We need a cargo drone for the people who run small urgent parcels from shore to a ship's deck: spares, medicine, samples. Picture an electric multirotor that takes off and lands upright. It carries 5 kg, in parcels up to 300 x 180 x 200 mm, and hovers for 15 minutes with that load. It's in the 35 kg class, batteries in and payload out. Wind behind a ship is nasty, so I want full thrust of at least 1.6 times the loaded weight. If one motor quits over the water, it still has to come down under control.

The deck spot is 2.2 x 2.0 m, and everything has to stay inside that, spinning rotors included. Touchdowns will be up to 1.2 m/s, with 250 mm clear under the body for lashings and clutter. Expect rain and salt spray. The crew change batteries and cargo by hand without tools, and no battery may weigh more than 7 kg. Nobody must be able to start it while people are working on it, and a radio stop has to work even when the autopilot has hung. It also carries the ship's landing aid, whose 62 mm round antenna must look straight down.

We'll build about five a year. It's a mid-priced working tool: reliability comes first, but no money for show. We have a general prototype shop with machining, welding, sheet work, printing, woodwork and forming, and the usual outside suppliers for castings, composites, mouldings, coatings, electronics and standard parts.

---

**What the ship run loads**

I size for 44 kg in the air: 5 kg of payload and about 39 kg of aircraft, which is over the 35 kg asked (see the check). Hover then needs 44 x 9.81 = 432 N. The worst cases are:

- Full thrust: 200 N at each of four corners.
- Hard roll, one side at full thrust and the other idle.
- Touchdown at 1.2 m/s: ½ x 44 x 1.2² = 32 J.

**Eight rotors on a 2.2 m spot**

| Layout | Result |
|---|---|
| Eight 730 mm rotors on a ring | Tips span over 2.6 m: too big |
| Four single rotors | Fits, but one dead motor leaves a corner with no lift |
| Four coaxial pairs | 1950 x 1770 mm over the discs; each corner keeps one rotor |

I take the pairs and accept the lower rotor's loss in the upper one's wake. With one motor out, its corner still gives about 100 N, but the lone motor is then at its peak rating and has no thrust left for steering. So the flight controller holds that corner and the opposite one at 70 N and the other two at 146 N, which again makes 432 N. The motors of those two then give 4.7 x 146 / 200 = 3.4 N m, over their continuous 3.3 N m, so this is for landing only.

The discs of a pair are 203 mm apart. The lower ones pass beside the body, so the side panels bow inwards towards the ends and clear the tips by 38 mm. The motors stand 520 mm out from the middle for this; at 500 mm only 18 mm would be left for flexing blades and panels. Straight sides at the midships half width of 194 mm would stand in the discs.

**Cargo in the middle, a battery at each end**

The box sits at the centre, so balance stays put when it comes out. Slung underneath, a box 334 mm high would need far longer legs. The battery is split in two: one pack with all four cell blocks has 9.3 kg of cells alone, over the 7 kg limit. Both packs and the box lift straight up once their spring bolts are drawn 12 mm. The bolts stay open, which leaves both hands free. A cut corner on each pack stops it going in backwards.

**Arms that cross the body**

Four separate arms would each need a root joint for 200 N x 414 mm = 83 N m. Instead one 28 x 28 x 2 mm square tube crosses each end, and in level flight the two moments balance inside it. At the dowel holes, its most stressed section, bending is 82,800 / 1,450 = 57 MPa, against a yield of about 275 MPa. The holes' edges see about 2.5 times that, so their fatigue life must be worked out along with the stiffer spar.

In the hard roll one support takes 200 x (520 + 106) / 212 = 590 N. Its diagonal carries 590 / sin 43.5° = 860 N, or 14 MPa in a 20 x 1 mm tube. The truss axes meet 27 mm behind the spar, which adds 16 N m: 59 MPa if one tube took it all.

The centre frame is 28 x 1 mm tube on milled corner nodes, bonded and screwed. Welding would soften these thin tubes. Carbon would save about 1 kg of the 2.6 kg in frame tubes and spars, but would need insulating from every aluminium joint in salt spray.

**Drive and power**

| Per motor | Needed | Available |
|---|---|---|
| Hover, 2650 rpm | 2.6 N m | 3.3 N m continuous |
| Full thrust, 3600 rpm | 4.7 N m | 4.8 N m peak |

The hub bolts straight to the motor, with no gearbox. Two sealed 6001 bearings, 24 mm between centres, take thrust both ways because the lower motor hangs inverted. Each blade pulls 930 N, carried by a 6 mm shoulder screw held in both hub and cap.

Hover takes about 6.5 kW. The packs hold 2 x 44.4 V x 22 Ah = 1.95 kWh, so they run flat in 18 minutes. They work in parallel. If one drops out, the other carries 6,500 / 44.4 = 146 A, rising to 181 A at 36 V, when it is empty. That is within a tenth of its 200 A fuse, and full thrust would ask 370 A, so the flight controller still needs a power limit for one pack. A 150 A contactor would be overloaded below 43 V, so each pack has a 200 A contactor.

Two tagged pins block starting: while either is in, neither end can be switched on. The radio's stop wire drops both contactors without passing through the flight controller.

Motor leads run inside the spars. Power ties and data trunks run along opposite sides, tied to the uprights. Speed controllers sit on the sloping belly with cooling fins outside.

**Landing on steel decks**

Two bent hoops carry foam-sleeved skids, with rubber mounts above. No weld touches the hoops' tops, and the holes there lie on the neutral axis. I estimate 44 J before a leg yields at 1300 N. At 1.2 m/s I expect about 1,100 N a leg, so everything aboard feels 4 x 1,100 / 44 = 100 m/s², or about 10 g.

**Making five a year**

| Pieces | Material | Process and what it asks |
|---|---|---|
| Frame tubes, spars | 6061-T6 | Sawn square; only the spars are drilled, in a jig |
| Nodes, tees, root blocks, mounts, feet | 6061-T6 | Milled; strut sockets drilled in jigs |
| Motor bases, bells, hubs | 6061-T6 | Turned, then milled |
| Shafts, sleeves | Stainless 303 | Turned; fits and lengths ground |
| Floor, belly plates, trays | 5052-H32, 1.21 mm | Laser-cut; only the floor is bent |
| Side panels | ASA, 2 mm | Formed hot over one tool; draft on the rolled edges |
| Chassis, noses, covers, pack cases, hangers | PA12 | Printed from powder; no moulds, 2.5 mm walls |
| Cargo box | 3 mm plywood | Laser-cut, glued fingers |
| Hoops, skids | 6061-T6 | Bent, coped, welded, powder-coated |

The side panels are 1080 mm long and curved both ways, which rules out folding. Wound stators, magnet rings, blades, cells, controllers, latches and sensors are bought.

**Assembly and service**

Each end frame is built with its chassis and boards, then four rails join the two. Floor, gear, spars and motors follow. Motor leads are drawn in while the spar ends are open. Electronics, skins and propellers come next, then the packs and the cargo box. Propellers are built and balanced on the bench, and three screws through the cap fit each one. Four screws release each lower belly plate.

**Check against the brief**

| Target | Verdict |
|---|---|
| 5 kg, 300 x 180 x 200 mm parcel | Size met: 344 mm between latches, 205 mm between strap slots, 325 mm deep; lifting 5 kg to be tested |
| 35 kg without payload | Missed: estimate 39 kg, to be weighed; carbon tubes save only 1 kg, so would the buyer take 39 kg plus stiffer spars? |
| 15 min hover | To be tested; 18 min to empty on paper, but 14.4 min with the usual 20% reserve, so larger cells must be worked out |
| Thrust 1.6 x weight | To be tested; estimate 1.8 |
| 2.2 x 2.0 m | Size met: 1.95 x 1.77 m; landing within 115 mm of the middle to be tested |
| One motor out | To be tested |
| 1.2 m/s touchdown | To be tested; 32 J against 44 J on four legs; one leg takes only 11 J, so a tilted touchdown must be calculated |
| 250 mm clear | Met: 297 mm under the altimeter |
| Battery under 7 kg | Met: about 5.6 kg |
| Changes without tools | Met: hand-drawn latches, blind-mate plugs, cam-buckle straps |
| Safe start, radio stop | To be tested |
| Rain, salt | To be tested: sealed bearings, boards to be varnished; motor bells stay vented, and the cargo box has no lid, so each parcel needs a roll-top dry bag, to be supplied with the drone |
| Antenna looks down | Met: 62 mm radome facing straight down, under the front belly |
| Mid-priced | Not costed; quotes to be got before release |

Weak spots:

- The motor pods' first twisting mode on the 28 mm spar is estimated to lie within the rotors' speed range. Dowelled, balanced blades keep the shaking small; a stiffer spar is the real cure. Its section must be worked out to lift the mode clear above full thrust's 60 Hz; mounts, root blocks, noses and covers change with it.
- Peak motor torque has almost no reserve. If a pair on the bench asks more than 4.8 N m of either motor, the motors need longer stators.
- The lower blades run 38 mm from the panels. A full-thrust run must show that they can't touch.

Still open, and not yet in the model below:

- Before release: stiffer spars and their fatigue life, larger cells, a power limit for one pack, the tilted touchdown, the buyer's answer on weight, dry bags, varnish on the boards, quotes.

design.py (build123d, millimetres) builds the pieces and their assembly, and ends with product, the parts list, where each made piece names the folder of its shop programs. Its other words: bodies: what moves as one, the first standing still; joins: how the copies of a body hold; joints: a tree, each at 0 in the pose drawn; stops: copies that meet at the end of a range; cables: drawn only; order: each copy with the way it comes from, and how far; show: about six seconds of the product at work; carries: the load of its use; yearly: how many are made in a year; spec: the ratings, loads, sizes and flows of such a product; drives: what moves each axis; tools: tool points with their payload; balances: it walks, flies, swims or balances. Part 1 of 4:

FILE: design.py
"""Coaxial eight-rotor cargo drone of the 35 kg class. The front, with the orange sensor mount, is +x."""

from math import asin, atan2, copysign, cos, degrees, hypot, radians, sin, sqrt, tan

from build123d import *


# Layout
ROTOR_X, ROTOR_Y, ROTOR_R = 610, 520, 365
DECK = 702  # axes of the spars and the top tubes
KEEL = 388  # axes of the bottom tubes
STATION, RAIL_Y = 252, 150  # the four uprights
TRUSS_Y = 106  # planes of the nose rails and diagonals
SLOPE, SLOPE_X, SLOPE_Z = 43.5, 290, 375  # the sloping belly and its foot
BLADE_ANGLES = (119, 83, 10, 94, 60, 45, 72, 20)
CLEAR = {3: 3.4, 4: 4.5, 5: 5.5, 6: 6.6, 8: 9}  # clearance holes, ISO 273 medium
PILOT = 2.3  # for 2.9 screws in nylon
SUNK_HEAD = 2.24  # in diameters, ISO 10642
# The rotors shake everything, so each machine screw has a nylon locking patch
LEAD_IN = 0.5
SHEET, SHEET_R = 1.21, 2
EDGE_BREAK = 0.3  # milled on the cut edges of belly panels and floor, and left out of their solids
WALL = 2.5  # printed shells

# Motor, from its mounting face
MOTOR_D, MOTOR_H, MOTOR_FOOT_D, SKIRT_H, BELL_ROUND = 86, 46, 72, 8, 4
BEARING_BORE, BEARING_D, BEARING_W, BEARING_Z = 12, 28, 8, (6, 30)  # 6001
BOSS_D, BOSS_H, BOSS_BORE = 34, 38, 25
STATOR_BORE, STATOR_D, STATOR_Z, STATOR_H, STATOR_STOP_D, TEETH = 58, 77, 14, 20, 61, 24
RING_BORE, RING_Z, BELL_Z, MAGNET_T, MAGNETS = 83, 9, 39.5, 2.5, 28
LIP_H, LIP_BORE, PRESS, BEARING_PRESS = 4, 79, 0.03, 0.012
SEAT_PLAY = 0.06  # stator and magnet ring are bonded against their shoulders with retaining compound for 175 C; a press fit would let go in frost
BASE_PCD, BASE_THREAD = 40, 10
BASE_WINDOW = (22.5, 10, 40)  # arc slots: radius, width, degrees
BASE_VENT = (35.2, 8.6, 20)
BELL_WINDOW = (25.5, 11.5, 46)
SPIGOT_D, SPIGOT_H, SPIGOT_PLAY, SPACER_D, SPACER_BORE, RETAINER_T, SHAFT_THREAD = 15, 2.5, 0.05, 16, 12.1, 2, 10

# Propeller
HUB_D, HUB_H, HUB_BORE = 47, 16, 12
HUB_PCD, HUB_FLOOR, HUB_WELL_D = 30, 6, 8  # three screws between the blades, reached through the cap, so a propeller is balanced and fitted whole
BLADE_BOLT_R, ROOT_T, ROOT_W, ROOT_R, CAP_T = 17.5, 7, 15, (6, 31), 4
SHOULDER_D, SHOULDER_L, SHOULDER_THREAD, SHOULDER_SEAT, FIT_PLAY = 6, 16, 9.5, 6, 0.03  # a fitted bolt takes each blade's pull of 930 N
CAP_HOLE = 6.1
BLADE_PIN_R, BLADE_PIN_D, BLADE_PIN_OUT = 10, 3, 5  # a dowel sets each blade's angle
# radius, chord, pitch angle, thickness, leading edge ahead of the blade's axis
BLADE_ROWS = ((29, 14, 0, 6.4, 7), (42, 17, 5, 6, 8), (58, 28, 15, 6, 11), (78, 48, 21, 6, 16), (100, 62, 21, 6, 19), (125, 66, 19, 5.6, 20),
              (165, 61, 15, 5, 19), (210, 53, 12, 4.2, 17), (255, 44, 10, 3.4, 14), (300, 34, 8, 2.6, 10), (335, 25, 7, 2, 6), (355, 17, 6, 1.5, 2), (ROTOR_R, 8, 6, 1, -3))

# Motor mount, from the spar's axis
MOUNT_W, MOUNT_L, MOUNT_ROUND, MOUNT_GAP, MOUNT_BLOCK, MOUNT_H = 56, 52, 8, 10, 30, 36
FLANGE_D, MOUNT_PILOT_H, MOUNT_PILOT_PLAY, MOUNT_BORE = 60, 1.5, 0.1, 18
RELIEF_W, POCKET_L, POCKET_Z, POCKET_ROUND = 20, 50, 28, 5
CLAMP_X, CLAMP_Y, CLAMP_SEAT, CLAMP_THREAD = 19, 17, 15, 11.5  # captive under the motor; the key passes the hub and goes through the windows
POD_PIN_X, POD_PIN_Y, POD_PIN_PLAY = 8, 18, 0.3  # a dowel in each half keeps the pod on its spar

SPAR, SPAR_WALL, SPAR_HALF, SPAR_PLAY = 28, 2, 544, 0.3
GROMMET_D, GROMMET_BORE, LEAD_OUT_Y, LEAD_IN_Y = 18, 14, 466, (24, 62)
DOWEL_D, DOWEL_L, DOWEL_OUT, DOWEL_ROOM, DOWEL_PRESS, DOWEL_PLAY = 4, 10, 2.5, 1, 0.02, 0.8

TUBE_D, TUBE_WALL, STRUT_D, STRUT_WALL = 28, 1, 20, 1
NODE, NODE_EDGE, NODE_THREAD, NODE_SCREW_THREAD = 32, 3, 12.5, 11
PLUG_L, PLUG_BORE, PLUG_FLOOR, BOND = 24, 22, 5, 0.3  # spigots
STUB_D, STUB_L, STUB_PLAY, STUB_SEAT = 12, 2, 0.1, 2.5
PRINT_BOND = 0.4  # where a printed piece is bonded round a tube
SOCKET_D, SOCKET_DEPTH = 20.5, 24
TEE_D, TEE_W, TEE_L, TEE_NOSE = 34, 26, 46, 27
TEE_SPACER_D, TEE_SPACER_WALL = 31, 1.3  # between tee and node
POST_T, POST_GAP, RAIL_MOUTH, DIAGONAL_MOUTH, BLOCK_FLOOR = 8, 0.5, 54, 392, 11  # root block
ROOT_CAP_T, ROOT_SCREW_Y, ROOT_THREAD = 4.76, 8, 10

# Side panels
PANEL_SHEET, PANEL_T = 2, 1.9  # before and after forming
PANEL_CROWN, PANEL_R, PANEL_HALF, PANEL_LOW, PANEL_TOP = 194, 2060, 540, 354, 721
PANEL_ROLL, PANEL_DRAFT, PANEL_RETURN, NOTCH_X, NOTCH_R = 18, 3, 20, 224, 4
PANEL_SCREW_Z, PANEL_SCREW_PITCH = (425, 659), 52
END_SCREW_X, END_SCREW_Z, END_POST_D, END_TAB_W = 531, 678, 8, 12  # one at each end, set 19 higher to clear the root block
COLLAR_D, COLLAR_H, COLLAR_L = 35, 18, 68  # panel clamps
CLEAT_U, CLEAT_L, CLEAT_W, CLEAT_H, CLEAT_SCREW, CLEAT_BOND = 297, 30, 19, 20, 11, 0.1  # where the lower blade tips pass the sloping edge

# Belly, measured up the slope from its foot
BELLY_U, SINK_U, BELLY_GAP = (-6, 206), (207, 343), 1.5  # the service panel, and the heat sink above it
SADDLE_U, SADDLE_D, SADDLE_L, SADDLE_WEB, BELLY_HOLE = (45, 165, 228, 322), 26, 14, (4, 12), 5
FORK_L, FORK_PLAY = 6, 0.3
ESC_U, ESC_Y, ESC_SIZE, ESC_SCREWS = 262, (-66, -22, 22, 66), (80, 36, 20), 60
ESC_PORT_X, MOTOR_PORT_D, MOTOR_PORT_H = 20, 13, 6  # the motor's plug passes the spar's grommets
FIN_L, FIN_W, FIN_BASE, FIN_H, FIN_T, FINS = 100, 42, 2.5, 20, 1.2, 6
ARMING_U, ARMING_Y, ARMING_L, ARMING_EYE, ARMING_PULL = (131, 189), 82, 16, 30, 40
TAG_W, TAG_L, TAG_T, TAG_EYE, EYELET_D, EYELET_FLANGE, KEY_RING_D = 18, 58, 1.5, 10, 6, 12, 24
FLOOR_Z, FLOOR_L, FLOOR_W, FLOOR_END_W, FLOOR_FLANGE, FLOOR_SIDE_L = 355, 283, 159, 149, 13, 218
FLOOR_SCREW_X, FLOOR_SCREW_Y, FLOOR_DRAIN_D = 19, 142, 8
ALTIMETER_X, ALTIMETER_Y, ALTIMETER_SIZE, ALTIMETER_SCREW_Y = -218, -35, (26, 90, 58), 35  # 22 clear of the rear hoop
ALTIMETER_PORT_Z, ALTIMETER_WAY_X = 15, -245

# Nose and covers
NOSE_FROM, NOSE_X, NOSE_Y, NOSE_TOP, NOSE_ROUND, NOSE_SCREW_Z = 541, 635, 122, 717, 6, 699
NOSE_CURVE = ((NOSE_X, 690), (619, 666), (584, 637), (NOSE_FROM, 612))
COVER_FROM, COVER_SHOULDER, COVER_TOP = 396, 722, 740
COVER_BASE, COVER_ROOF = (136, 596, 103), (122, 587, 90)  # half width at the battery, nose x, half width there
COVER_SCREWS = ((405, 80), (570, 78))
COVER_CLEAR = 3.6  # ISO 273 coarse, since cover and chassis are both printed
GUTTER_X, GUTTER_Y, GUTTER_T, GUTTER_LIP = 388, 120, 1.5, 8
GNSS_X, GNSS_SIZE, GNSS_SCREWS = 495, (80, 70, 26), (66, 56)
WHIP_X, WHIP_Y, WHIP_LEAN, WHIP_L, WHIP_SEAT, WHIP_STUD = 437, 73, 45, 130, 9, 31

# Sensor mount
SENSOR_W, SENSOR_LOW, SENSOR_HEEL, SENSOR_X, SENSOR_BROW, SENSOR_U = 90, 347, 300, 426, 381, 102
SENSOR_SCREW_U, SENSOR_SCREW_Y = (24, 82), 34
BRIM_U, BRIM_W, BRIM_ROUND, BRIM_SCREW_U, BRIM_SCREW_Y = 130, 116, 4, 98, 52
DISH_X, DISH_D, DISH_LOW, DISH_TOP, NECK_W, NECK_TOP, DISH_SCREW_Y = 458, 62, 314, 355, 34, 374, 23
DISH_BEVEL, NECK_BLEND = 2, (3, 8)
SOLE_T, SOLE_SCREW_X, SOLE_SCREW_Y, CAMERA_X, CAMERA_SIZE = 6, (312, 416), 37, 402, (30, 28, 22)

# Battery packs
LID_X, LID_Y, LID_LOW, LID_SHOULDER, LID_TOP, LID_BEVEL, LID_ROOF = (243, 394), 148, 722, 742, 762, 12, 3
HANDLE_X, HANDLE_Y, HANDLE_FOOT, HANDLE_BAR, HANDLE_H, HANDLE_W, HANDLE_T, HANDLE_SCREW = 324, 82, 54, 36, 41, 16, 11, 46
CASE_X, CASE_Y, CASE_LOW, CASE_TOP, CASE_FLOOR, EAR_X, EAR_Y, EAR_T = (272, 386), 89.5, 540, 752, 3, (296, 352), 94.5, 5
CELL_SIZE, PAD_T, PAD_FREE = (66, 83, 200), 4, 6  # the foam pads are squeezed by a third, and leave the cells room to swell
PLUG_X, PLUG_SIZE, PIN_Y, PLUG_SCREW_Y = 367, (24, 64, 24), 14, 26
PIN_D, PIN_L, PIN_WAY, PILOT_PIN_D, PILOT_PIN_L, PILOT_PITCH = 8, 26, 12, 2, 22, 5  # the pilot pins make last and break first
MONITOR_Y, MONITOR_Z, MONITOR_SCREW, FUSE_Y, FUSE_Z, FUSE_SCREW = -50, 660, 35, 0, 650, 20
PACK_KEY, PACK_LIFT = 12, 230  # one corner of case and well is cut off, so a pack enters one way round only

# Chassis in each end
WELL_PLAY, WELL_FLOOR, CHASSIS_TOP, CHASSIS_END, BEAM_LOW = 0.8, 4, 716, 576, 650
FIXED_EYE_L, SLIDING_EYE_L, SLIDING_EYES, HANGER_H, HANGER_PEG_D = 36, 24, (405, 505), 22, 12
HANGER_SLOT_L = 14.5  # a hanger's first peg locates it in a round hole; the other two lie in slots, which take up the prints' scatter in length
BEAM_T, BEAM_RIB, BEAM_RIB_X = 4, 12, 426
LATCH_Z, LATCH_PAD, LATCH_THROW, LATCH_STROKE, LATCH_BOLT, LATCH_SCREW_Y, LATCH_SCREW_Z = 706, 8, 15, 12, 10, 18, 4
LATCH_GAP, LATCH_ROOM = 1.5, 14  # between a shot bolt and what it catches; the width of its way
TAB_X, TAB_L, TAB_W, TAB_H = 14, 6, 8, 39  # the latch's thumb tab, behind its flange
SLOT_PLAY, RIM, KNOB_L, KNOB_W, KNOB_H, KNOB_SEAT, KNOB_EAVES = 1, 2, 12, 20, 13, 6, 3  # the knob's plate roofs the rimmed slot in the cover
CONTACTOR_X, CONTACTOR_SCREW_Y, PLUG_EAR_Y, PAD_H = 308, 28, 39, 6
BOARD_W, BOARD_T, BOARD_STAND, BOARD_INSET, BOARD_HOLE = 176, 2, 6, 5, 3.2
POWER_Z, POWER_H, POWER_POSTS = 581, 76, ((44, 0), (16, 22))
SUPPLY_Z, SUPPLY_H, SUPPLY_POSTS = 657, 66, ((11, -28), (55, -28), (42, 28))
TERMINALS = {"plus": (-44, -22), "minus": (44, -22), "tie plus": (0, 28), "tie minus": (0, 14.5)}  # on the power board
LUG_PITCH, RAIL_TAP = 15.9, (-79, 1)  # the two-hole lugs of plus and minus hang down between the XT60 sockets; the fused lead to the supply board
ROW = 26  # the supply board's two rows of sockets
SOCKETS = {"coil": (-44, -ROW), "pack": (0, -ROW), "arming": (44, -ROW), "right light": (-71, ROW), "second unit": (-55, ROW), "trunk": (-27, ROW), "first unit": (28, ROW),
           "bay": (54, ROW), "left light": (71, ROW), "rail": (-79, -12)}
TRAY_X, TRAY_Y, TRAY_SCREW_X, TRAY_SCREW_Y, LUG_TOP, BOBBIN = (462, 562), 84, (472, 552), 76, 658, 15
BOBBIN_D, BOBBIN_WAIST = 10, 6  # gel mounts of 0.6 N/mm put the flight controller's tray at 18 Hz, against 44 Hz in hover
UNIT_X, UNIT_SCREW_Y = (492, 541), 25
PORT_D, PORT_H, PORT_Z, GNSS_PORT, CAMERA_PORT, CUBE_PORT_Z, COAX_Y, WHIP_PORT_Y = 8, 3, 9, (12, 36), (18, 2), 28, -2, 28  # keyed sockets on the bought units
COMPUTER_SIZE, RECEIVER_SIZE, CARRIER_SIZE, CUBE_SIZE, RADIO_SIZE = (56, 100, 32), (34, 100, 28), (44.3, 94.5, 17.3), (38.4, 38.4, 22), (32, 70, 16)

# Cargo box
BOX_X, BOX_Y, BOX_TOP, PLY, BOX_SILL, PLY_PLAY = 232, 130, 690, 3, 6, 0.3
TENON, TEE_NUT_D, GRIP_Z, DOUBLER_W, DOUBLER_H, ANGLE, ANGLE_T = 40, 5.5, 612, 130, 95, 15, 1.5
BOX_LIFT = 380
GUIDE_L, GUIDE_T, GUIDE_PLAY, GUIDE_FLARE, GUIDE_PLATE, GUIDE_LIP = 16, 3, 1, 5.5, 12, 5
PEG_R, PEG_D, PEG_L, PEG_PLAY = 21, 4, 5, 0.3
KEEPER_D, KEEPER_W, KEEPER_GAP, KEEPER_TONGUE = 33, 20, 2, 5.5
STRAP_X, STRAP_Y, STRAP_W, STRAP_T, STRAP_SLOT = 80, 105, 25, 1.2, (30, 5)

# Landing gear
HOOP_X, HOOP_Y, HOOP_D, HOOP_R, HOOP_WALL, GEAR_WALL = 267, 372, 28, 150, 2.5, 1.5
# No weld softens the hoops' tops, and the holes there lie on the neutral axis: a leg yields at 1300 N, and hoops, mounts and foam take 44 J by then, a landing at 1.4 m/s
BUSH_D, BUSH_WALL, BUSH_L, BUSH_PLAY, LEG_VENT_Z = 12, 2.5, 29, 0.2, 40
BRACE_BORE, BRACE_PIN_L = 13, 54  # a bonded pin goes through the hoop into each end of a brace
SKID_D, HEEL_X, HEEL_R, HEEL_ANGLE, KNEE_X, TOE_ANGLE, TOE_L = 30, -345, 185, 76, 503, 60, 135
BRACE_D, BRACE_Y, BRACE_PLAY, LEG_END, VENT_D = 16, 195, 0.5, 8.2, 3
DRAIN_X, DRAIN_D = (-180, 430), 5  # under the sleeves
SLEEVE_D, TAPE_W, TAPE_T, MID_SLEEVE, FRONT_SLEEVE, REAR_SLEEVE = 50, 24, 0.3, 246, (287, 468), (-289, 26)  # the rear one ends 26 degrees up the heel
BRACKET_L, BRACKET_Y, BRACKET_LOW, BRACKET_GROOVE, BRACKET_STEP_Y, BRACKET_ROUND = 52, (134, 181), 349, 1.5, 151, 4
BRACKET_SEAT, BRACKET_PLAY, DAMPER_THREAD, FLOOR_THREAD = 16, 0.2, 12, 9
DAMPER_D, DAMPER_H, DAMPER_Y, FOOT_T, FOOT_W, FOOT_ROUND = 20, 15, 169, 5, 24, 5
LUG_T, LUG_H = 8, 22  # under each foot, on the hoop's inner side

# Harness
MAIN_D, MOTOR_LEAD_D, PACK_LEAD_D, DATA_D, WIRE_D, SIGNAL_D, LIGHT_D = 8, 7, 7, 5, 4, 3, 2  # 16 mm2, 3 x 2.5 mm2, 16 mm2 thin-wall, 8 cores, 4 mm2 or 5 cores
DATA_Z, KEYS_Z, TIE_W, CLIP_U, LEAD_WAY_D = 591, 551, 4.8, 100, 9

# Sizes that follow from these
SIN, COS = sin(radians(SLOPE)), cos(radians(SLOPE))
BELLY = Plane((SLOPE_X, 0, SLOPE_Z), x_dir=(COS, 0, SIN), z_dir=(-SIN, 0, COS))  # the plate's outer face, z inward
DIAGONAL_IN = (KEEL - SLOPE_Z) * COS + (SLOPE_X - STATION) * SIN
TEE_NOSE_U = (KEEL - SLOPE_Z) * SIN - (SLOPE_X - STATION) * COS + TEE_L
PANEL_AXIS_Y = PANEL_CROWN - PANEL_R
UPRIGHT_R, UPRIGHT_ANGLE = hypot(STATION, RAIL_Y - PANEL_AXIS_Y), degrees(atan2(STATION, RAIL_Y - PANEL_AXIS_Y))
PANEL_SCREW_ANGLE = degrees(PANEL_SCREW_PITCH / 2 / PANEL_R)
SKID_Z = SLEEVE_D / 2 + TAPE_T
FOOT_Z = BRACKET_LOW - DAMPER_H - FOOT_T
HOOP_Z = FOOT_Z - HOOP_D / 2
DAMPER_X = HOOP_X - STATION
LUG_FACE = DAMPER_X - BUSH_L / 2
BRACKET_H = KEEL - NODE / 2 + BRACKET_GROOVE - BRACKET_LOW
LIGHT_STEM = ROOT_CAP_T + SPAR_WALL
SHAFT_END = BEARING_Z[0] + 0.5  # short, so that the retainer clamps the inner rings
SLEEVE_L = BEARING_Z[1] - BEARING_Z[0] - BEARING_W
BLADE_Z = MOUNT_H + MOTOR_H + HUB_H + ROOT_T / 2
WELL_X, WELL_Y = (CASE_X[0] - WELL_PLAY, CASE_X[1] + WELL_PLAY), CASE_Y + WELL_PLAY
BULKHEAD_X, UNDER_WELL = WELL_X[1] + WALL, CASE_LOW - WELL_FLOOR - PAD_H
BOX_LOW, BOX_LATCH_Z = FLOOR_Z + SHEET, DECK - KEEPER_D / 2 - LATCH_GAP - LATCH_BOLT / 2  # its bolts shoot under the keepers, and stay 2 short of the packs' lids
CELL_X = CASE_X[0] + WALL + PAD_T + CELL_SIZE[0] / 2
CELL_Z = CASE_LOW + CASE_FLOOR + PAD_T
BOTH = (1, -1)
UP, DOWN, FORE, AFT, LEFT, RIGHT = (0, 0, 1), (0, 0, -1), (1, 0, 0), (-1, 0, 0), (0, 1, 0), (0, -1, 0)
ON_BASE = (Align.CENTER, Align.CENTER, Align.MIN)
CUT = Mode.SUBTRACT


def at(point, way=UP):
    """A place whose z axis points along way."""
    return Plane(point, z_dir=way).location


def rod(point, way, d, length, mode=Mode.ADD):
    """A round boss from point along way."""
    with Locations(at(point, way)):
        Cylinder(d / 2, length, align=ON_BASE, mode=mode)


def hole(point, way, d, depth):
    rod(point, way, d, depth, CUT)


def socket(point, way, d, depth, through=False):
    """A hole with a lead-in at its mouth, or at both ends."""
    hole(point, way, d, depth)
    for mouth, into in ((point, way), (Vector(point) + Vector(way) * depth, -Vector(way)))[:1 + through]:
        with Locations(at(mouth, into)):
            Cone(d / 2 + LEAD_IN, d / 2, LEAD_IN, align=ON_BASE, mode=CUT)


def countersink(point, way, d):
    with Locations(at(point, way)):
        Cone(SUNK_HEAD * d / 2, d / 2, (SUNK_HEAD - 1) * d / 2, align=ON_BASE, mode=CUT)


def seat(width, mouth, floor, length):
    """A channel along y between two heights, with a lead-in at its mouth."""
    half, throat = width / 2, mouth + copysign(LEAD_IN, floor - mouth)
    with BuildSketch(Plane.XZ) as section:
        Polygon((-half - LEAD_IN, mouth), (half + LEAD_IN, mouth), (half, throat), (half, floor), (-half, floor), (-half, throat), align=None)
    extrude(section.sketch, length, both=True, mode=CUT)


def block(xs, ys, zs, mode=Mode.ADD):
    """A box between two x, two y and two z."""
    with Locations(tuple((a + b) / 2 for a, b in (xs, ys, zs))):
        Box(*(abs(b - a) for a, b in (xs, ys, zs)), mode=mode)


def about(middle, size):
    return middle - size / 2, middle + size / 2


def turned(*points):
    """A profile of (radius, z) points, revolved about z."""
    with BuildSketch(Plane.XZ) as profile:
        Polygon(*points, align=None)
    revolve(profile.sketch, Axis.Z)


def arc_slots(radius, width, span, count, first, height):
    with BuildSketch() as slots:
        for k in range(count):
            SlotArc(Edge.make_circle(radius, start_angle=first - span / 2, end_angle=first + span / 2).rotate(Axis.Z, k * 360 / count), width)
    extrude(slots.sketch, height, dir=UP, mode=CUT)


def round_about(radius, count, first=0):
    return [(radius * cos(radians(first + k * 360 / count)), radius * sin(radians(first + k * 360 / count))) for k in range(count)]


def on_belly(u, y, inward=0):
    return BELLY.from_local_coords((u, y, inward))


def tied_y(d):
    """Where a cable lies that is tied to the outside of an upright."""
    return RAIL_Y + TUBE_D / 2 + 2 + d / 2


def make_tube(d, wall, length):
    with BuildPart() as tube:
        rod((0, 0, 0), UP, d, length)
        hole((0, 0, 0), UP, d - 2 * wall, length)
    return tube.part


# ---------------------------------------------------------------- motor and propeller

HUB_SCREWS, BLADE_BOLTS, BLADE_PINS = round_about(HUB_PCD / 2, 3, 60), round_about(BLADE_BOLT_R, 3), round_about(BLADE_PIN_R, 3)
BLADE_PIN_DEPTH, POD_PIN_DEPTH = DOWEL_L - BLADE_PIN_OUT + DOWEL_ROOM, DOWEL_L - DOWEL_OUT + DOWEL_ROOM


def make_motor_base():
    bearing, stator, c = (BEARING_D - BEARING_PRESS) / 2, (STATOR_BORE - SEAT_PLAY) / 2, LEAD_IN
    low, high, top = BEARING_Z[0] + BEARING_W, BEARING_Z[1], STATOR_Z + STATOR_H
    with BuildPart() as base:
        turned((bearing + c, 0), (MOTOR_FOOT_D / 2, 0), (MOTOR_D / 2, (MOTOR_D - MOTOR_FOOT_D) / 2), (MOTOR_D / 2, SKIRT_H), (STATOR_STOP_D / 2, SKIRT_H),
               (STATOR_STOP_D / 2, STATOR_Z), (stator, STATOR_Z), (stator, top - c), (stator - c, top), (BOSS_D / 2, top), (BOSS_D / 2, BOSS_H),
               (bearing + c, BOSS_H), (bearing, BOSS_H - c), (bearing, high), (BOSS_BORE / 2, high), (BOSS_BORE / 2, low), (bearing, low), (bearing, c))
        arc_slots(*BASE_WINDOW, 4, 45, BOSS_H)  # cooling air, and the key's way to the clamp screws
        arc_slots(*BASE_VENT, 8, 0, SKIRT_H)  # the sleeved lead leaves by the one at +y
        for x, y in round_about(BASE_PCD / 2, 4):
            hole((x, y, 0), UP, 4, BASE_THREAD)
    return base.part


def make_stator_core():
    with BuildPart() as core:
        with BuildSketch(Plane.XY.offset(STATOR_Z)):
            Circle(STATOR_BORE / 2 + 2.5)
            with PolarLocations(34.3, TEETH):
                Rectangle(6.4, 3.6)
            with PolarLocations(37.9, TEETH):
                Rectangle(1.4, 7.6)
            Circle(STATOR_D / 2, mode=Mode.INTERSECT)
            Circle(STATOR_BORE / 2, mode=CUT)
        extrude(amount=STATOR_H)
    return core.part


def make_winding():
    """24 coils and the ring that joins them."""
    with BuildPart() as winding:
        with Locations((0, 0, STATOR_Z + STATOR_H / 2)), PolarLocations(34.4, TEETH):
            Box(5, 7.6, STATOR_H + 7)
            Box(5, 3.6, STATOR_H, mode=CUT)
        turned((32.5, STATOR_Z - 4.5), (36, STATOR_Z - 4.5), (36, STATOR_Z - 3), (32.5, STATOR_Z - 3))
    return winding.part


def make_magnet_ring():
    with BuildPart() as ring:
        turned((RING_BORE / 2, RING_Z), (MOTOR_D / 2, RING_Z), (MOTOR_D / 2, BELL_Z), (RING_BORE / 2, BELL_Z))
        with Locations((0, 0, STATOR_Z)), PolarLocations(RING_BORE / 2 - MAGNET_T / 2 + 0.1, MAGNETS):
            Box(MAGNET_T + 0.2, 7.2, STATOR_H, align=ON_BASE)
    return ring.part


def make_bell():
    lip, bore, low, c = (RING_BORE - SEAT_PLAY) / 2, (BEARING_BORE - PRESS) / 2, BELL_Z - LIP_H, LEAD_IN
    with BuildPart() as bell:
        turned((bore, BELL_Z), (LIP_BORE / 2, BELL_Z), (LIP_BORE / 2, low), (lip - c, low), (lip, low + c), (lip, BELL_Z), (MOTOR_D / 2, BELL_Z),
               (MOTOR_D / 2, MOTOR_H), (bore + c, MOTOR_H), (bore, MOTOR_H - c))
        fillet(bell.edges().group_by(Axis.Z)[-1].sort_by(SortBy.RADIUS)[-1], BELL_ROUND)
        arc_slots(*BELL_WINDOW, 4, 45, MOTOR_H)
        for x, y in HUB_SCREWS:
            hole((x, y, BELL_Z), UP, 4, MOTOR_H - BELL_Z)
    return bell.part


def make_motor_shaft():
    """The head holds the bell against the thrust and centres the hub."""
    r, head, top, c = BEARING_BORE / 2, (SPIGOT_D - SPIGOT_PLAY) / 2, MOTOR_H + SPIGOT_H, LEAD_IN
    with BuildPart() as shaft:
        turned((0, SHAFT_END), (r - c, SHAFT_END), (r, SHAFT_END + c), (r, MOTOR_H), (head, MOTOR_H), (head, top - c), (head - c, top), (0, top))
        hole((0, 0, SHAFT_END), UP, 5, SHAFT_THREAD)
    return shaft.part


def make_shaft_spacer():
    return make_tube(SPACER_D, (SPACER_D - SPACER_BORE) / 2, BELL_Z - BOSS_H)


def make_bearing_sleeve():
    # Ground to the base's land, so that the retainer's screw does not load the balls
    return make_tube(SPACER_D, (SPACER_D - SPACER_BORE) / 2, SLEEVE_L)


def make_retainer():
    # Turns with the shaft and passes no drive torque
    return make_tube(SPACER_D, (SPACER_D - CLEAR[5]) / 2, RETAINER_T)


def make_hub():
    r, bore, c = HUB_D / 2, SPIGOT_D / 2, LEAD_IN
    with BuildPart() as hub:
        turned((bore + c, 0), (r - c, 0), (r, c), (r, HUB_H - c), (r - c, HUB_H), (HUB_BORE / 2, HUB_H), (HUB_BORE / 2, SPIGOT_H + c), (bore, SPIGOT_H + c), (bore, c))
        for x, y in HUB_SCREWS:
            hole((x, y, 0), UP, CLEAR[4], HUB_H)
            hole((x, y, HUB_FLOOR), UP, HUB_WELL_D, HUB_H)
        for x, y in BLADE_BOLTS:
            hole((x, y, HUB_H), DOWN, 5, HUB_H)
            socket((x, y, HUB_H), DOWN, SHOULDER_D, SHOULDER_SEAT)
        for x, y in BLADE_PINS:
            hole((x, y, HUB_H), DOWN, BLADE_PIN_D - DOWEL_PRESS, BLADE_PIN_DEPTH)
    return hub.part


def make_hub_cap():
    r, c = HUB_D / 2, LEAD_IN
    with BuildPart() as cap:
        turned((HUB_BORE / 2, 0), (r, 0), (r, CAP_T - c), (r - c, CAP_T), (HUB_BORE / 2, CAP_T))
        for x, y in BLADE_BOLTS:
            hole((x, y, 0), UP, CAP_HOLE, CAP_T)
        for x, y in HUB_SCREWS:
            hole((x, y, 0), UP, HUB_WELL_D, CAP_T)
    return cap.part


def aerofoil(radius, chord, pitch, thick, lead):
    """A cambered section across the blade; at the root it is an oval."""
    oval, a, points = max(0, 1 - (radius - BLADE_ROWS[0][0]) / 45), radians(pitch), []
    for k in range(16):
        turn = radians(k * 22.5)
        s = (1 - cos(turn)) / 2
        along = lead - s * chord
        high = thick / 2 * sin(turn) * (1 + 0.55 * (1 - oval) * cos(turn)) + (1 - oval) * 0.14 * chord * s * (1 - s)
        points.append(Vector(radius, along * cos(a) - high * sin(a), along * sin(a) + high * cos(a) - (1 - oval) * lead * sin(a) / 2))
    return Face(Wire([Edge.make_spline(points, periodic=True, parameters=list(range(17)))]))


def make_blade():
    """Turns anticlockwise, seen from above."""
    with BuildPart() as blade:
        loft([aerofoil(*row) for row in BLADE_ROWS])
        with BuildSketch():
            with Locations((sum(ROOT_R) / 2, 0)):
                RectangleRounded(ROOT_R[1] - ROOT_R[0], ROOT_W, 4)
        extrude(amount=ROOT_T / 2, both=True)
        hole((BLADE_BOLT_R, 0, -ROOT_T), UP, SHOULDER_D, 2 * ROOT_T)
        hole((BLADE_PIN_R, 0, -ROOT_T), UP, BLADE_PIN_D + FIT_PLAY, 2 * ROOT_T)
    return blade.part


def make_clockwise_blade():
    with BuildPart() as blade:
        mirror(make_blade(), Plane.XZ)
    return blade.part


def make_motor_mount():
    """One half of the clamp. Two screws pass down through it, and two come up from the other half."""
    with BuildPart() as mount:
        with BuildSketch(Plane.XY.offset(MOUNT_GAP / 2)):
            RectangleRounded(MOUNT_W, MOUNT_L, MOUNT_ROUND)
        extrude(amount=MOUNT_BLOCK - MOUNT_GAP / 2)
        rod((0, 0, MOUNT_BLOCK), UP, FLANGE_D, MOUNT_H - MOUNT_BLOCK)
        rod((0, 0, MOUNT_H), UP, BEARING_D - MOUNT_PILOT_PLAY, MOUNT_PILOT_H)
        chamfer(mount.edges().group_by(Axis.Z)[-1], LEAD_IN)
        seat(SPAR + SPAR_PLAY, MOUNT_GAP / 2, SPAR / 2, MOUNT_L)
        block(about(0, 2 * MOUNT_W), about(0, RELIEF_W), (0, SPAR / 2), CUT)
        with BuildSketch():
            RectangleRounded(POCKET_L, RELIEF_W, POCKET_ROUND)
        extrude(amount=POCKET_Z, mode=CUT)
        hole((0, 0, 0), UP, MOUNT_BORE, MOUNT_H + MOUNT_PILOT_H)
        for x, y in round_about(BASE_PCD / 2, 4):
            hole((x, y, 0), UP, CLEAR[4], MOUNT_H)
        for s in BOTH:
            hole((0, s * BASE_PCD / 2, 0), UP, 8, POCKET_Z)
            hole((s * CLAMP_X, s * CLAMP_Y, 0), UP, CLEAR[3], MOUNT_H)
            hole((s * CLAMP_X, s * CLAMP_Y, CLAMP_SEAT), UP, 6, MOUNT_H)
            hole((s * CLAMP_X, -s * CLAMP_Y, MOUNT_GAP / 2), UP, 3, CLAMP_THREAD)
        hole((POD_PIN_X, POD_PIN_Y, SPAR / 2), UP, DOWEL_D - DOWEL_PRESS, POD_PIN_DEPTH)
    return mount.part


# ---------------------------------------------------------------- spars and tube frame

def spar_holes():
    """Place, direction and diameter of the holes that each go through one wall of the spar."""
    h = SPAR / 2
    return ([((0, s * y, t * h), (0, 0, -t), d) for s in BOTH for t in BOTH for y, d in ((LEAD_OUT_Y, GROMMET_D), (TRUSS_Y, DOWEL_D + DOWEL_PLAY))]
            + [((-h, s * y, 0), FORE, GROMMET_D) for s in BOTH for y in LEAD_IN_Y]
            + [((-s * t * POD_PIN_X, s * (ROTOR_Y - POD_PIN_Y), t * h), (0, 0, -t), DOWEL_D + POD_PIN_PLAY) for s in BOTH for t in BOTH])


def make_spar():
    with BuildPart() as spar:
        with BuildSketch(Plane.XZ):
            Rectangle(SPAR, SPAR)
            Rectangle(SPAR - 2 * SPAR_WALL, SPAR - 2 * SPAR_WALL, mode=CUT)
        extrude(amount=SPAR_HALF, both=True)
        for point, way, d in spar_holes():
            hole(point, way, d, SPAR_WALL)
    return spar.part


def diagonal_point(s, across=0):
    """x and z, from the spar's axis, of a point s along the diagonal."""
    return STATION + s * COS - across * SIN - ROTOR_X, KEEL + s * SIN + across * COS - DECK


def root_side():
    """Side view of the root block, from the spar's axis."""
    side, top, half = SPAR / 2 + POST_T, SPAR / 2 - POST_GAP, TEE_NOSE / 2
    floor = -SPAR / 2 - BLOCK_FLOOR
    knee = diagonal_point(DIAGONAL_MOUTH + (floor - diagonal_point(DIAGONAL_MOUTH, -half)[1]) / SIN, -half)
    crotch = (-RAIL_MOUTH, -SPAR / 2)
    with BuildSketch(Plane.XZ) as view:
        Polygon((side, top), (-RAIL_MOUTH, top), crotch, diagonal_point(DIAGONAL_MOUTH + SOCKET_DEPTH, half), diagonal_point(DIAGONAL_MOUTH, half), diagonal_point(DIAGONAL_MOUTH, -half), knee,
                (POST_T, floor), (side, -SPAR / 2 + 4), align=None)
        fillet([v for v in view.vertices() if any(hypot(v.X - x, v.Y - z) < 0.01 for x, z in (crotch, knee))], 5)
    return view.sketch


ROOT_SCREWS = [(s * (SPAR + POST_T) / 2, t * ROOT_SCREW_Y) for s in BOTH for t in BOTH]


def make_root_block():
    with BuildPart() as root:
        extrude(root_side(), TEE_W / 2, both=True)
        seat(SPAR + SPAR_PLAY, SPAR / 2 - POST_GAP, -SPAR / 2, TEE_W)
        socket((-RAIL_MOUTH, 0, 0), FORE, SOCKET_D, SOCKET_DEPTH)
        x, z = diagonal_point(DIAGONAL_MOUTH)
        socket((x, 0, z), BELLY.x_dir, SOCKET_D, SOCKET_DEPTH)
        for x, y in ROOT_SCREWS:
            hole((x, y, SPAR / 2), DOWN, 4, ROOT_THREAD)
        hole((0, 0, -SPAR / 2), DOWN, DOWEL_D - DOWEL_PRESS, BLOCK_FLOOR)
        hole((SPAR / 2, 0, NOSE_SCREW_Z - DECK), FORE, 4, POST_T)
    return root.part


def make_root_cap():
    with BuildPart() as cap:
        with BuildSketch():
            RectangleRounded(SPAR + 2 * POST_T, TEE_W, 3)
        extrude(amount=ROOT_CAP_T)
        for x, y in [(0, 0), *ROOT_SCREWS]:
            hole((x, y, 0), UP, CLEAR[4], ROOT_CAP_T)
    return cap.part


def make_tee():
    with BuildPart() as tee:
        with BuildSketch(Plane.XZ):
            Circle(TEE_D / 2)
            Polygon((0, -TEE_D / 2), (TEE_L, -TEE_NOSE / 2), (TEE_L, TEE_NOSE / 2), (0, TEE_D / 2), align=None)
        extrude(amount=TEE_W / 2, both=True)
        socket((0, -TEE_W / 2, 0), LEFT, TUBE_D + BOND, TEE_W, through=True)
        socket((TEE_L, 0, 0), AFT, SOCKET_D, SOCKET_DEPTH)
    return tee.part


def make_node(lower):
    """Spigots are screwed on at -x, -y and -z; a bottom node stands on its head and takes the gear bracket's screw."""
    with BuildPart() as node:
        Box(NODE, NODE, NODE)
        chamfer(node.edges().filter_by(Axis.Z), NODE_EDGE)
        if not lower:
            chamfer(node.edges().group_by(Axis.Z)[-1], NODE_EDGE)
        for way in (FORE, LEFT, UP):
            hole(Vector(way) * -NODE / 2, way, STUB_D, STUB_SEAT)
            hole(Vector(way) * -NODE / 2, way, 6, NODE_THREAD)
            hole(Vector(way) * -NODE / 2, way, 5, NODE / 2)
        if lower:
            hole((0, 0, NODE / 2), DOWN, 8, NODE_SCREW_THREAD)
            hole((0, 0, NODE / 2), DOWN, 6.8, NODE / 2)
    return node.part


def make_top_node():
    return make_node(lower=False)


def make_bottom_node():
    return make_node(lower=True)


def make_spigot():
    r, stub, bore, c = (TUBE_D - 2 * TUBE_WALL - BOND) / 2, (STUB_D - STUB_PLAY) / 2, CLEAR[6] / 2, LEAD_IN
    with BuildPart() as spigot:
        turned((bore, -STUB_L), (stub - c, -STUB_L), (stub, c - STUB_L), (stub, 0), (r, 0), (r, PLUG_L - c), (r - c, PLUG_L), (bore, PLUG_L))
        hole((0, 0, PLUG_FLOOR), UP, PLUG_BORE, PLUG_L)
    return spigot.part


RAIL_L, CROSS_L, UPRIGHT_L = 2 * STATION - NODE, 2 * RAIL_Y - NODE, DECK - KEEL - NODE
TEE_SPACER_L = CROSS_L / 2 - TRUSS_Y - TEE_W / 2
STRUT_FROM = TEE_L - SOCKET_DEPTH
NOSE_RAIL_L = ROTOR_X - RAIL_MOUTH + SOCKET_DEPTH - STATION - STRUT_FROM
DIAGONAL_L = DIAGONAL_MOUTH + SOCKET_DEPTH - STRUT_FROM


def make_rail():
    return make_tube(TUBE_D, TUBE_WALL, RAIL_L)


def make_cross_tube():
    return make_tube(TUBE_D, TUBE_WALL, CROSS_L)


def make_upright():
    return make_tube(TUBE_D, TUBE_WALL, UPRIGHT_L)


def make_tee_spacer():
    return make_tube(TEE_SPACER_D, TEE_SPACER_WALL, TEE_SPACER_L)


def make_nose_rail():
    return make_tube(STRUT_D, STRUT_WALL, NOSE_RAIL_L)


def make_diagonal():
    return make_tube(STRUT_D, STRUT_WALL, DIAGONAL_L)


# ---------------------------------------------------------------- skin

def panel_section(inset, deep):
    """The panel's section amidships, inset from its outer face, with the rolled edges carried on to the depth given."""
    r, face, lean = PANEL_ROLL - inset, PANEL_CROWN - inset, tan(radians(PANEL_DRAFT))
    top, low, rise = PANEL_TOP - PANEL_ROLL, PANEL_LOW + PANEL_ROLL, r * tan(radians(45 - PANEL_DRAFT / 2))
    with BuildSketch(Plane.YZ) as section:
        Polygon((face, low - rise), (face, top + rise), (face - deep, top + rise + deep * lean), (face - deep, low - rise - deep * lean), align=None)
        fillet(section.vertices().group_by(Axis.X)[-1], r)
    return section.sketch


def panel_sweep(section, mode=Mode.ADD):
    axis, half = Axis((0, PANEL_AXIS_Y, 0), UP), degrees(asin(PANEL_HALF / PANEL_R)) + 2
    revolve(section.rotate(axis, -half), axis, 2 * half, mode=mode)


def panel_outline():
    knee = SLOPE_Z + (PANEL_HALF - SLOPE_X) * SIN / COS
    half = [(NOTCH_X, PANEL_LOW - 10), (NOTCH_X, SLOPE_Z), (SLOPE_X, SLOPE_Z), (PANEL_HALF, knee), (PANEL_HALF, PANEL_TOP + 10)]
    return half + [(-x, z) for x, z in half[::-1]]


def on_panel(turn, z):
    """A place on the outer face, and the face's normal there."""
    return (PANEL_R * sin(turn), PANEL_AXIS_Y + PANEL_R * cos(turn), z), (sin(turn), cos(turn), 0)


def panel_screws():
    return [on_panel(radians(s * UPRIGHT_ANGLE + t * PANEL_SCREW_ANGLE), z) for s in BOTH for t in BOTH for z in PANEL_SCREW_Z]


def end_screws():
    return [on_panel(asin(s * END_SCREW_X / PANEL_R), END_SCREW_Z) for s in BOTH]


def end_posts():
    """Where the hangers' posts meet the panels' inner faces, and the way out there."""
    (x, y, z), (nx, ny, nz) = end_screws()[0]
    return [((x - PANEL_T * nx, s * (y - PANEL_T * ny), z), (nx, s * ny, nz)) for s in BOTH]


def make_side_panel():
    with BuildPart() as panel:
        panel_sweep(panel_section(0, PANEL_RETURN))
        panel_sweep(panel_section(PANEL_T, PANEL_RETURN), CUT)
        with BuildSketch(Plane.XZ) as outline:
            Polygon(*panel_outline(), align=None)
            fillet([v for v in outline.vertices() if abs(abs(v.X) - NOTCH_X) + abs(v.Y - SLOPE_Z) < 0.01], NOTCH_R)
        extrude(amount=PANEL_CROWN + 1, dir=LEFT, mode=Mode.INTERSECT)
        for point, normal in panel_screws():
            hole(Vector(point) + Vector(normal), -Vector(normal), CLEAR[4], PANEL_T + 2)
        for point, normal in end_screws():
            hole(Vector(point) + Vector(normal), -Vector(normal), CLEAR[3], PANEL_T + 2)
    return panel.part


def collar_inserts():
    r = PANEL_R - PANEL_T
    return [((r * sin(a), r * cos(a) - UPRIGHT_R, 0), (sin(a), cos(a), 0)) for a in (radians(s * PANEL_SCREW_ANGLE) for s in BOTH)]


def make_panel_clamp():
    # Bonded round an upright, on a peg of the box guide; its two pads follow the panel's curve
    face = PANEL_R - PANEL_T - UPRIGHT_R
    with BuildPart() as clamp:
        with BuildSketch():
            Circle(COLLAR_D / 2)
            Polygon((-COLLAR_D / 2, 0), (COLLAR_D / 2, 0), (COLLAR_L / 2, face - 12), (COLLAR_L / 2, face + 1), (-COLLAR_L / 2, face + 1), (-COLLAR_L / 2, face - 12), align=None)
            with Locations((0, -UPRIGHT_R)):
                Circle(PANEL_R - PANEL_T, mode=Mode.INTERSECT)
            with Locations((0, face)):
                Trapezoid(COLLAR_L / 2 + 4, 14, 45, align=(Align.CENTER, Align.CENTER), rotation=180, mode=CUT)
        extrude(amount=COLLAR_H / 2, both=True)
        socket((0, 0, -COLLAR_H / 2), UP, TUBE_D + PRINT_BOND, COLLAR_H, through=True)
        for point, normal in collar_inserts():
            hole(Vector(point) + Vector(normal), -Vector(normal), 5, 11)
        with Locations((0, 0, -COLLAR_H / 2)), PolarLocations(PEG_R, 2, 45 + UPRIGHT_ANGLE, 2 * (45 - UPRIGHT_ANGLE), endpoint=True):  # one for a left corner, one for a right
            Cylinder((PEG_D + PEG_PLAY) / 2, COLLAR_H, align=ON_BASE, mode=CUT)
    return clamp.part


CLEAT_TURN = asin(on_belly(CLEAT_U, 0, SHEET + CLEAT_H / 2).X / (PANEL_R - PANEL_T))
CLEAT_LEAN, CLEAT_SWING = tan(asin(sin(CLEAT_TURN) * SIN)), degrees(atan2(sin(CLEAT_TURN) * COS, cos(CLEAT_TURN)))
CLEATS = [Pos(CLEAT_U, s * (PANEL_AXIS_Y + (PANEL_R - PANEL_T) * cos(CLEAT_TURN)), SHEET) * Rot(0, 0, 90 + s * (90 - CLEAT_SWING)) for s in BOTH]  # on the heat sink, +y inboard


def make_panel_cleat():
    # Bonded behind the panel's sloping edge and screwed to the heat sink
    foot, head = (CLEAT_BOND + s * CLEAT_LEAN * CLEAT_H / 2 for s in BOTH)
    with BuildPart() as cleat:
        with BuildSketch(Plane.YZ):
            Polygon((foot, 0), (CLEAT_W, 0), (CLEAT_W, CLEAT_H / 2), (head + WALL, CLEAT_H), (head, CLEAT_H), align=None)
        extrude(amount=CLEAT_L / 2, both=True)
        hole((0, CLEAT_SCREW, 0), UP, 5, 8)
    return cleat.part


BELLY_SCREWS = [(u, s * TRUSS_Y) for s in BOTH for u in SADDLE_U]
ESC_HOLES = [(ESC_U + s * ESC_SCREWS / 2, y) for y in ESC_Y for s in BOTH]
SENSOR_HOLES = [(u, s * SENSOR_SCREW_Y) for u in SENSOR_SCREW_U for s in BOTH]
BRIM_HOLES = [(BRIM_SCREW_U, s * BRIM_SCREW_Y) for s in BOTH]
SENSOR_WAY = (sum(SENSOR_SCREW_U) / 2, 0, GROMMET_D)


def make_belly(span, holes):
    """A plate whose edges follow the side panels."""
    edge = [(u, PANEL_AXIS_Y + sqrt((PANEL_R - PANEL_T) ** 2 - (SLOPE_X + u * COS) ** 2) - BELLY_GAP) for u in (span[0], sum(span) / 2, span[1])]
    with BuildPart() as belly:
        with BuildSketch():
            with BuildLine():
                ThreePointArc(*edge)
                ThreePointArc(*[(u, -y) for u, y in edge])
                for u, y in edge[::2]:
                    Line((u, y), (u, -y))
            make_face()
        extrude(amount=SHEET, dir=UP)
        for u, y, d in holes + [(u, y, BELLY_HOLE) for u, y in BELLY_SCREWS if span[0] < u < span[1]]:
            hole((u, y, 0), UP, d, SHEET)
    return belly.part


def make_front_belly():
    return make_belly(BELLY_U, [(*p, CLEAR[4]) for p in SENSOR_HOLES] + [(*p, CLEAR[3]) for p in BRIM_HOLES] + [SENSOR_WAY])


def make_rear_belly():
    return make_belly(BELLY_U, [(u, ARMING_Y, 12.5) for u in ARMING_U])


def make_heat_sink():
    """Carries four speed controllers inside, and their fins outside."""
    return make_belly(SINK_U, [(*p, CLEAR[3]) for p in ESC_HOLES] + [(*tuple((cleat * Pos(0, CLEAT_SCREW)).position)[:2], BELLY_HOLE) for cleat in CLEATS])


def fin_section():
    pitch = (FIN_W - FIN_T) / (FINS - 1)
    flanks = [(k * pitch - FIN_W / 2, k * pitch - FIN_W / 2 + FIN_T) for k in range(FINS)]
    comb = [point for a, b in flanks for point in ((a, FIN_BASE), (a, FIN_BASE + FIN_H), (b, FIN_BASE + FIN_H), (b, FIN_BASE))]
    return [(FIN_W / 2, 0), (-FIN_W / 2, 0), *comb[1:-1]][::-1]


def make_cooling_fins():
    # Screwed through the plate to a controller, with paste on both sides; 0.13 m2 an end shed the 81 W of hover at 26 K
    with BuildPart() as fins:
        with BuildSketch(Plane.YZ):
            Polygon(*fin_section(), align=None)
        extrude(amount=FIN_L / 2, both=True)
        for s in BOTH:
            hole((s * ESC_SCREWS / 2, 0, 0), UP, CLEAR[3], FIN_BASE)
    return fins.part

def make_saddle():
    # Bonded round a diagonal. Its fork butts on the tee and keeps it from turning, so its four posts meet the belly plates' holes
    start, end, axis = TEE_NOSE_U, SADDLE_U[-1] + SADDLE_L / 2, (0, DIAGONAL_IN)
    with BuildPart() as saddle:
        for u in SADDLE_U:
            with BuildSketch(Plane.YZ.offset(u)):
                Polygon((-6, SHEET), (6, SHEET), (11, DIAGONAL_IN), (-11, DIAGONAL_IN), align=None)
                with Locations(axis):
                    Circle(SADDLE_D / 2)
            extrude(amount=SADDLE_L / 2, both=True)
            hole((u, 0, SHEET), UP, 5, 11)
        block((SADDLE_U[0], SADDLE_U[-1]), about(0, SADDLE_WEB[0]), (DIAGONAL_IN - SADDLE_D / 2 - SADDLE_WEB[1], DIAGONAL_IN - SADDLE_D / 2 + 1))
        rod((start, *axis), FORE, SADDLE_D, SADDLE_U[0] - start)
        block((start - FORK_L, start + WALL), about(0, TEE_W + FORK_PLAY + 2 * WALL), about(DIAGONAL_IN, TEE_NOSE))
        block((start - FORK_L, start), about(0, TEE_W + FORK_PLAY), about(DIAGONAL_IN, TEE_NOSE), CUT)
        socket((start, *axis), FORE, STRUT_D + PRINT_BOND, end - start, through=True)
    return saddle.part


FLOOR_SCREWS = [(e * STATION + t * FLOOR_SCREW_X, e * s * FLOOR_SCREW_Y) for e in BOTH for s in BOTH for t in BOTH]
ALTIMETER_HOLES = [(ALTIMETER_X, ALTIMETER_Y + s * ALTIMETER_SCREW_Y) for s in BOTH]
FLOOR_HOLES = ([(x, y, CLEAR[4]) for x, y in FLOOR_SCREWS] + [(x, y, CLEAR[3]) for x, y in ALTIMETER_HOLES] + [(ALTIMETER_WAY_X, 0, LEAD_WAY_D)]
               + [(x, y, FLOOR_DRAIN_D) for x in (-150, 0, 150) for y in (-100, 100)])  # the last six drain the bay


def flange(plane, edge, half):
    """Turns up the sheet's edge, which lies at this distance along the plane's x axis."""
    r = SHEET_R + SHEET
    with BuildSketch(plane) as bend:
        with Locations((edge - r, r)):
            Circle(r)
            Circle(SHEET_R, mode=CUT)
            Rectangle(r, r, align=(Align.MIN, Align.MAX), mode=Mode.INTERSECT)
        with Locations((edge, r)):
            Rectangle(SHEET, FLOOR_FLANGE - r, align=(Align.MAX, Align.MIN))
    extrude(bend.sketch, half, both=True)


def make_floor():
    # A shallow tray under the bay
    r = SHEET_R + SHEET
    with BuildPart() as floor:
        block(about(0, 2 * (FLOOR_L - r)), about(0, 2 * FLOOR_END_W), (0, SHEET))
        block(about(0, 2 * FLOOR_SIDE_L), about(0, 2 * (FLOOR_W - r)), (0, SHEET))
        for s in BOTH:
            flange(Plane((0, 0, 0), x_dir=(s, 0, 0), z_dir=(0, -s, 0)), FLOOR_L, FLOOR_END_W)
            flange(Plane((0, 0, 0), x_dir=(0, s, 0), z_dir=(s, 0, 0)), FLOOR_W, FLOOR_SIDE_L)
        for x, y, d in FLOOR_HOLES:
            hole((x, y, 0), UP, d, SHEET)
    return floor.part


def nose_body(inset):
    """The nose's outer shape, or with an inset the room inside it."""
    curve = [(NOSE_X - inset, NOSE_CURVE[0][1]), *[(x - inset * 0.7, z + inset * 0.8) for x, z in NOSE_CURVE[1:3]], (NOSE_FROM - inset, NOSE_CURVE[3][1] + inset * 0.6)]
    with BuildPart() as body:
        with BuildSketch(Plane.XZ):
            with BuildLine():
                Spline(*curve, tangents=((0, -1), (-1, -0.5)))
                Polyline(curve[-1], (curve[-1][0], NOSE_TOP + inset), (curve[0][0], NOSE_TOP + inset), curve[0])
            make_face()
        extrude(amount=NOSE_Y - inset, both=True)
        fillet([e for e in body.edges() if e.geom_type == GeomType.BSPLINE or abs(e.center().X - curve[0][0]) < 0.01 and abs(e.center().Y) > 1], NOSE_ROUND - inset)
    return body.part


def make_nose():
    with BuildPart() as nose:
        add(nose_body(0))
        add(nose_body(WALL), mode=CUT)
        block((ROTOR_X + SPAR / 2 + 1, NOSE_X - 1), about(0, 2 * TRUSS_Y - TEE_W - 1), (NOSE_TOP - WALL, NOSE_TOP))
        block(about(ROTOR_X, SPAR + 1), about(0, 3 * NOSE_Y), (DECK - SPAR / 2 - 0.5, NOSE_TOP), CUT)
        for s in BOTH:
            block((ROTOR_X + SPAR / 2 + POST_T, NOSE_X - 1), about(s * TRUSS_Y, 12), about(NOSE_SCREW_Z, 12))  # bears on the root block
            block((ROTOR_X, ROTOR_X + SPAR / 2 + POST_T), about(s * TRUSS_Y, TEE_W + 0.6), (NOSE_CURVE[0][1], NOSE_TOP), CUT)
            hole((NOSE_X, s * TRUSS_Y, NOSE_SCREW_Z), AFT, CLEAR[4], 5)
    return nose.part


def cover_plan(plan, z, inset):
    wide, x, narrow = plan
    return Face(Wire.make_polygon([(COVER_FROM + inset, wide - inset, z), (COVER_FROM + inset, inset - wide, z), (x - inset, inset - narrow, z), (x - inset, narrow - inset, z)]))


COVER_HOLES = [(x, s * y) for x, y in COVER_SCREWS for s in BOTH]
GNSS_HOLES = [(s * GNSS_SCREWS[0] / 2, t * GNSS_SCREWS[1] / 2) for s in BOTH for t in BOTH]
GNSS_WAY = (GNSS_X + GNSS_SIZE[0] / 2 + 19, 20)
WHIPS = [Plane((WHIP_X, s * WHIP_Y, COVER_TOP), z_dir=(0, s * sin(radians(WHIP_LEAN)), cos(radians(WHIP_LEAN)))) for s in BOTH]
LATCH_X = WELL_X[1] + LATCH_PAD
TAB_SLOT = (TAB_X - SLOT_PLAY, TAB_X + TAB_L + LATCH_STROKE + SLOT_PLAY)


def make_cover(whips):
    with BuildPart() as cover:
        loft([cover_plan(COVER_BASE, NOSE_TOP, 0), cover_plan(COVER_BASE, COVER_SHOULDER, 0), cover_plan(COVER_ROOF, COVER_TOP, 0)], ruled=True)
        loft([cover_plan(COVER_BASE, NOSE_TOP, WALL), cover_plan(COVER_BASE, COVER_SHOULDER - 1, WALL), cover_plan(COVER_ROOF, COVER_TOP - WALL, 1)], ruled=True, mode=CUT)
        block((COVER_FROM, COVER_FROM + WALL), about(0, 2 * COVER_ROOF[0] - 4), (NOSE_TOP, COVER_TOP))
        for s in BOTH:
            block(about(ROTOR_X, SPAR + 2 * POST_T + 1), about(s * TRUSS_Y, TEE_W + 1), (NOSE_TOP, DECK + SPAR / 2 + ROOT_CAP_T + 3), CUT)
            block((COVER_FROM, NOSE_FROM), (s * (WELL_Y + 8), s * RAIL_Y), (NOSE_TOP, PANEL_TOP + 0.5), CUT)  # over the side panel's edge
        for x, y in COVER_HOLES:
            rod((x, y, CHASSIS_TOP), UP, 9, COVER_TOP - CHASSIS_TOP)
            hole((x, y, CHASSIS_TOP), UP, COVER_CLEAR, COVER_TOP - CHASSIS_TOP)
        for x, y in GNSS_HOLES:
            rod((GNSS_X + x, y, COVER_TOP), DOWN, 8, 12)
            hole((GNSS_X + x, y, COVER_TOP), DOWN, PILOT, 12)
        hole((*GNSS_WAY, COVER_TOP), DOWN, LEAD_WAY_D, WALL)
        slot = [LATCH_X + x for x in TAB_SLOT]
        block((slot[0] - RIM, slot[1] + RIM), about(0, TAB_W + 2 * (SLOT_PLAY + RIM)), (COVER_TOP, COVER_TOP + RIM))
        block(slot, about(0, TAB_W + 2 * SLOT_PLAY), about(COVER_TOP, 10), CUT)
        for whip in whips:
            rod(whip.origin - whip.z_dir * WHIP_SEAT, whip.z_dir, 13, 2 * WHIP_SEAT)
            hole(whip.origin - whip.z_dir * 2 * WHIP_SEAT, whip.z_dir, CLEAR[6], 4 * WHIP_SEAT)
    return cover.part


def make_front_cover():
    return make_cover(())


def make_rear_cover():
    return make_cover(WHIPS)


def make_gutter():
    # Bonded to the cover, under the gap to the pack's lid; it leads the rain out past the boards
    with BuildPart() as gutter:
        block((GUTTER_X, COVER_FROM), about(0, 2 * GUTTER_Y), (NOSE_TOP, NOSE_TOP + GUTTER_LIP))
        block((GUTTER_X + GUTTER_T, COVER_FROM - GUTTER_T), about(0, 2 * GUTTER_Y), (NOSE_TOP + GUTTER_T, NOSE_TOP + GUTTER_LIP), CUT)
    return gutter.part


def make_latch_knob():
    """In the latch's frame."""
    tab, eaves, low = about(TAB_X + TAB_L / 2, TAB_L + FORK_PLAY), RIM + KNOB_EAVES, COVER_TOP + RIM + 0.5 - LATCH_Z
    middle, top = TAB_X + TAB_L / 2, low + RIM + KNOB_H
    with BuildPart() as knob:
        block((TAB_SLOT[0] - eaves, TAB_SLOT[1] + eaves), about(0, KNOB_W), (low, low + RIM))
        block(about(middle, KNOB_L), about(0, KNOB_W), (low, top))
        fillet(knob.edges().group_by(Axis.Z)[-1], 1.5)
        block(tab, about(0, TAB_W + FORK_PLAY), (low, TAB_H), CUT)
        hole((middle, 0, TAB_H), UP, CLEAR[3], KNOB_SEAT)
        hole((middle, 0, TAB_H + KNOB_SEAT), UP, 6.5, KNOB_H)
    return knob.part


SOLE_HOLES = [(x, s * SOLE_SCREW_Y) for x in SOLE_SCREW_X for s in BOTH]
CAMERA_HOLES = [(CAMERA_X + s * 10, 0) for s in BOTH]
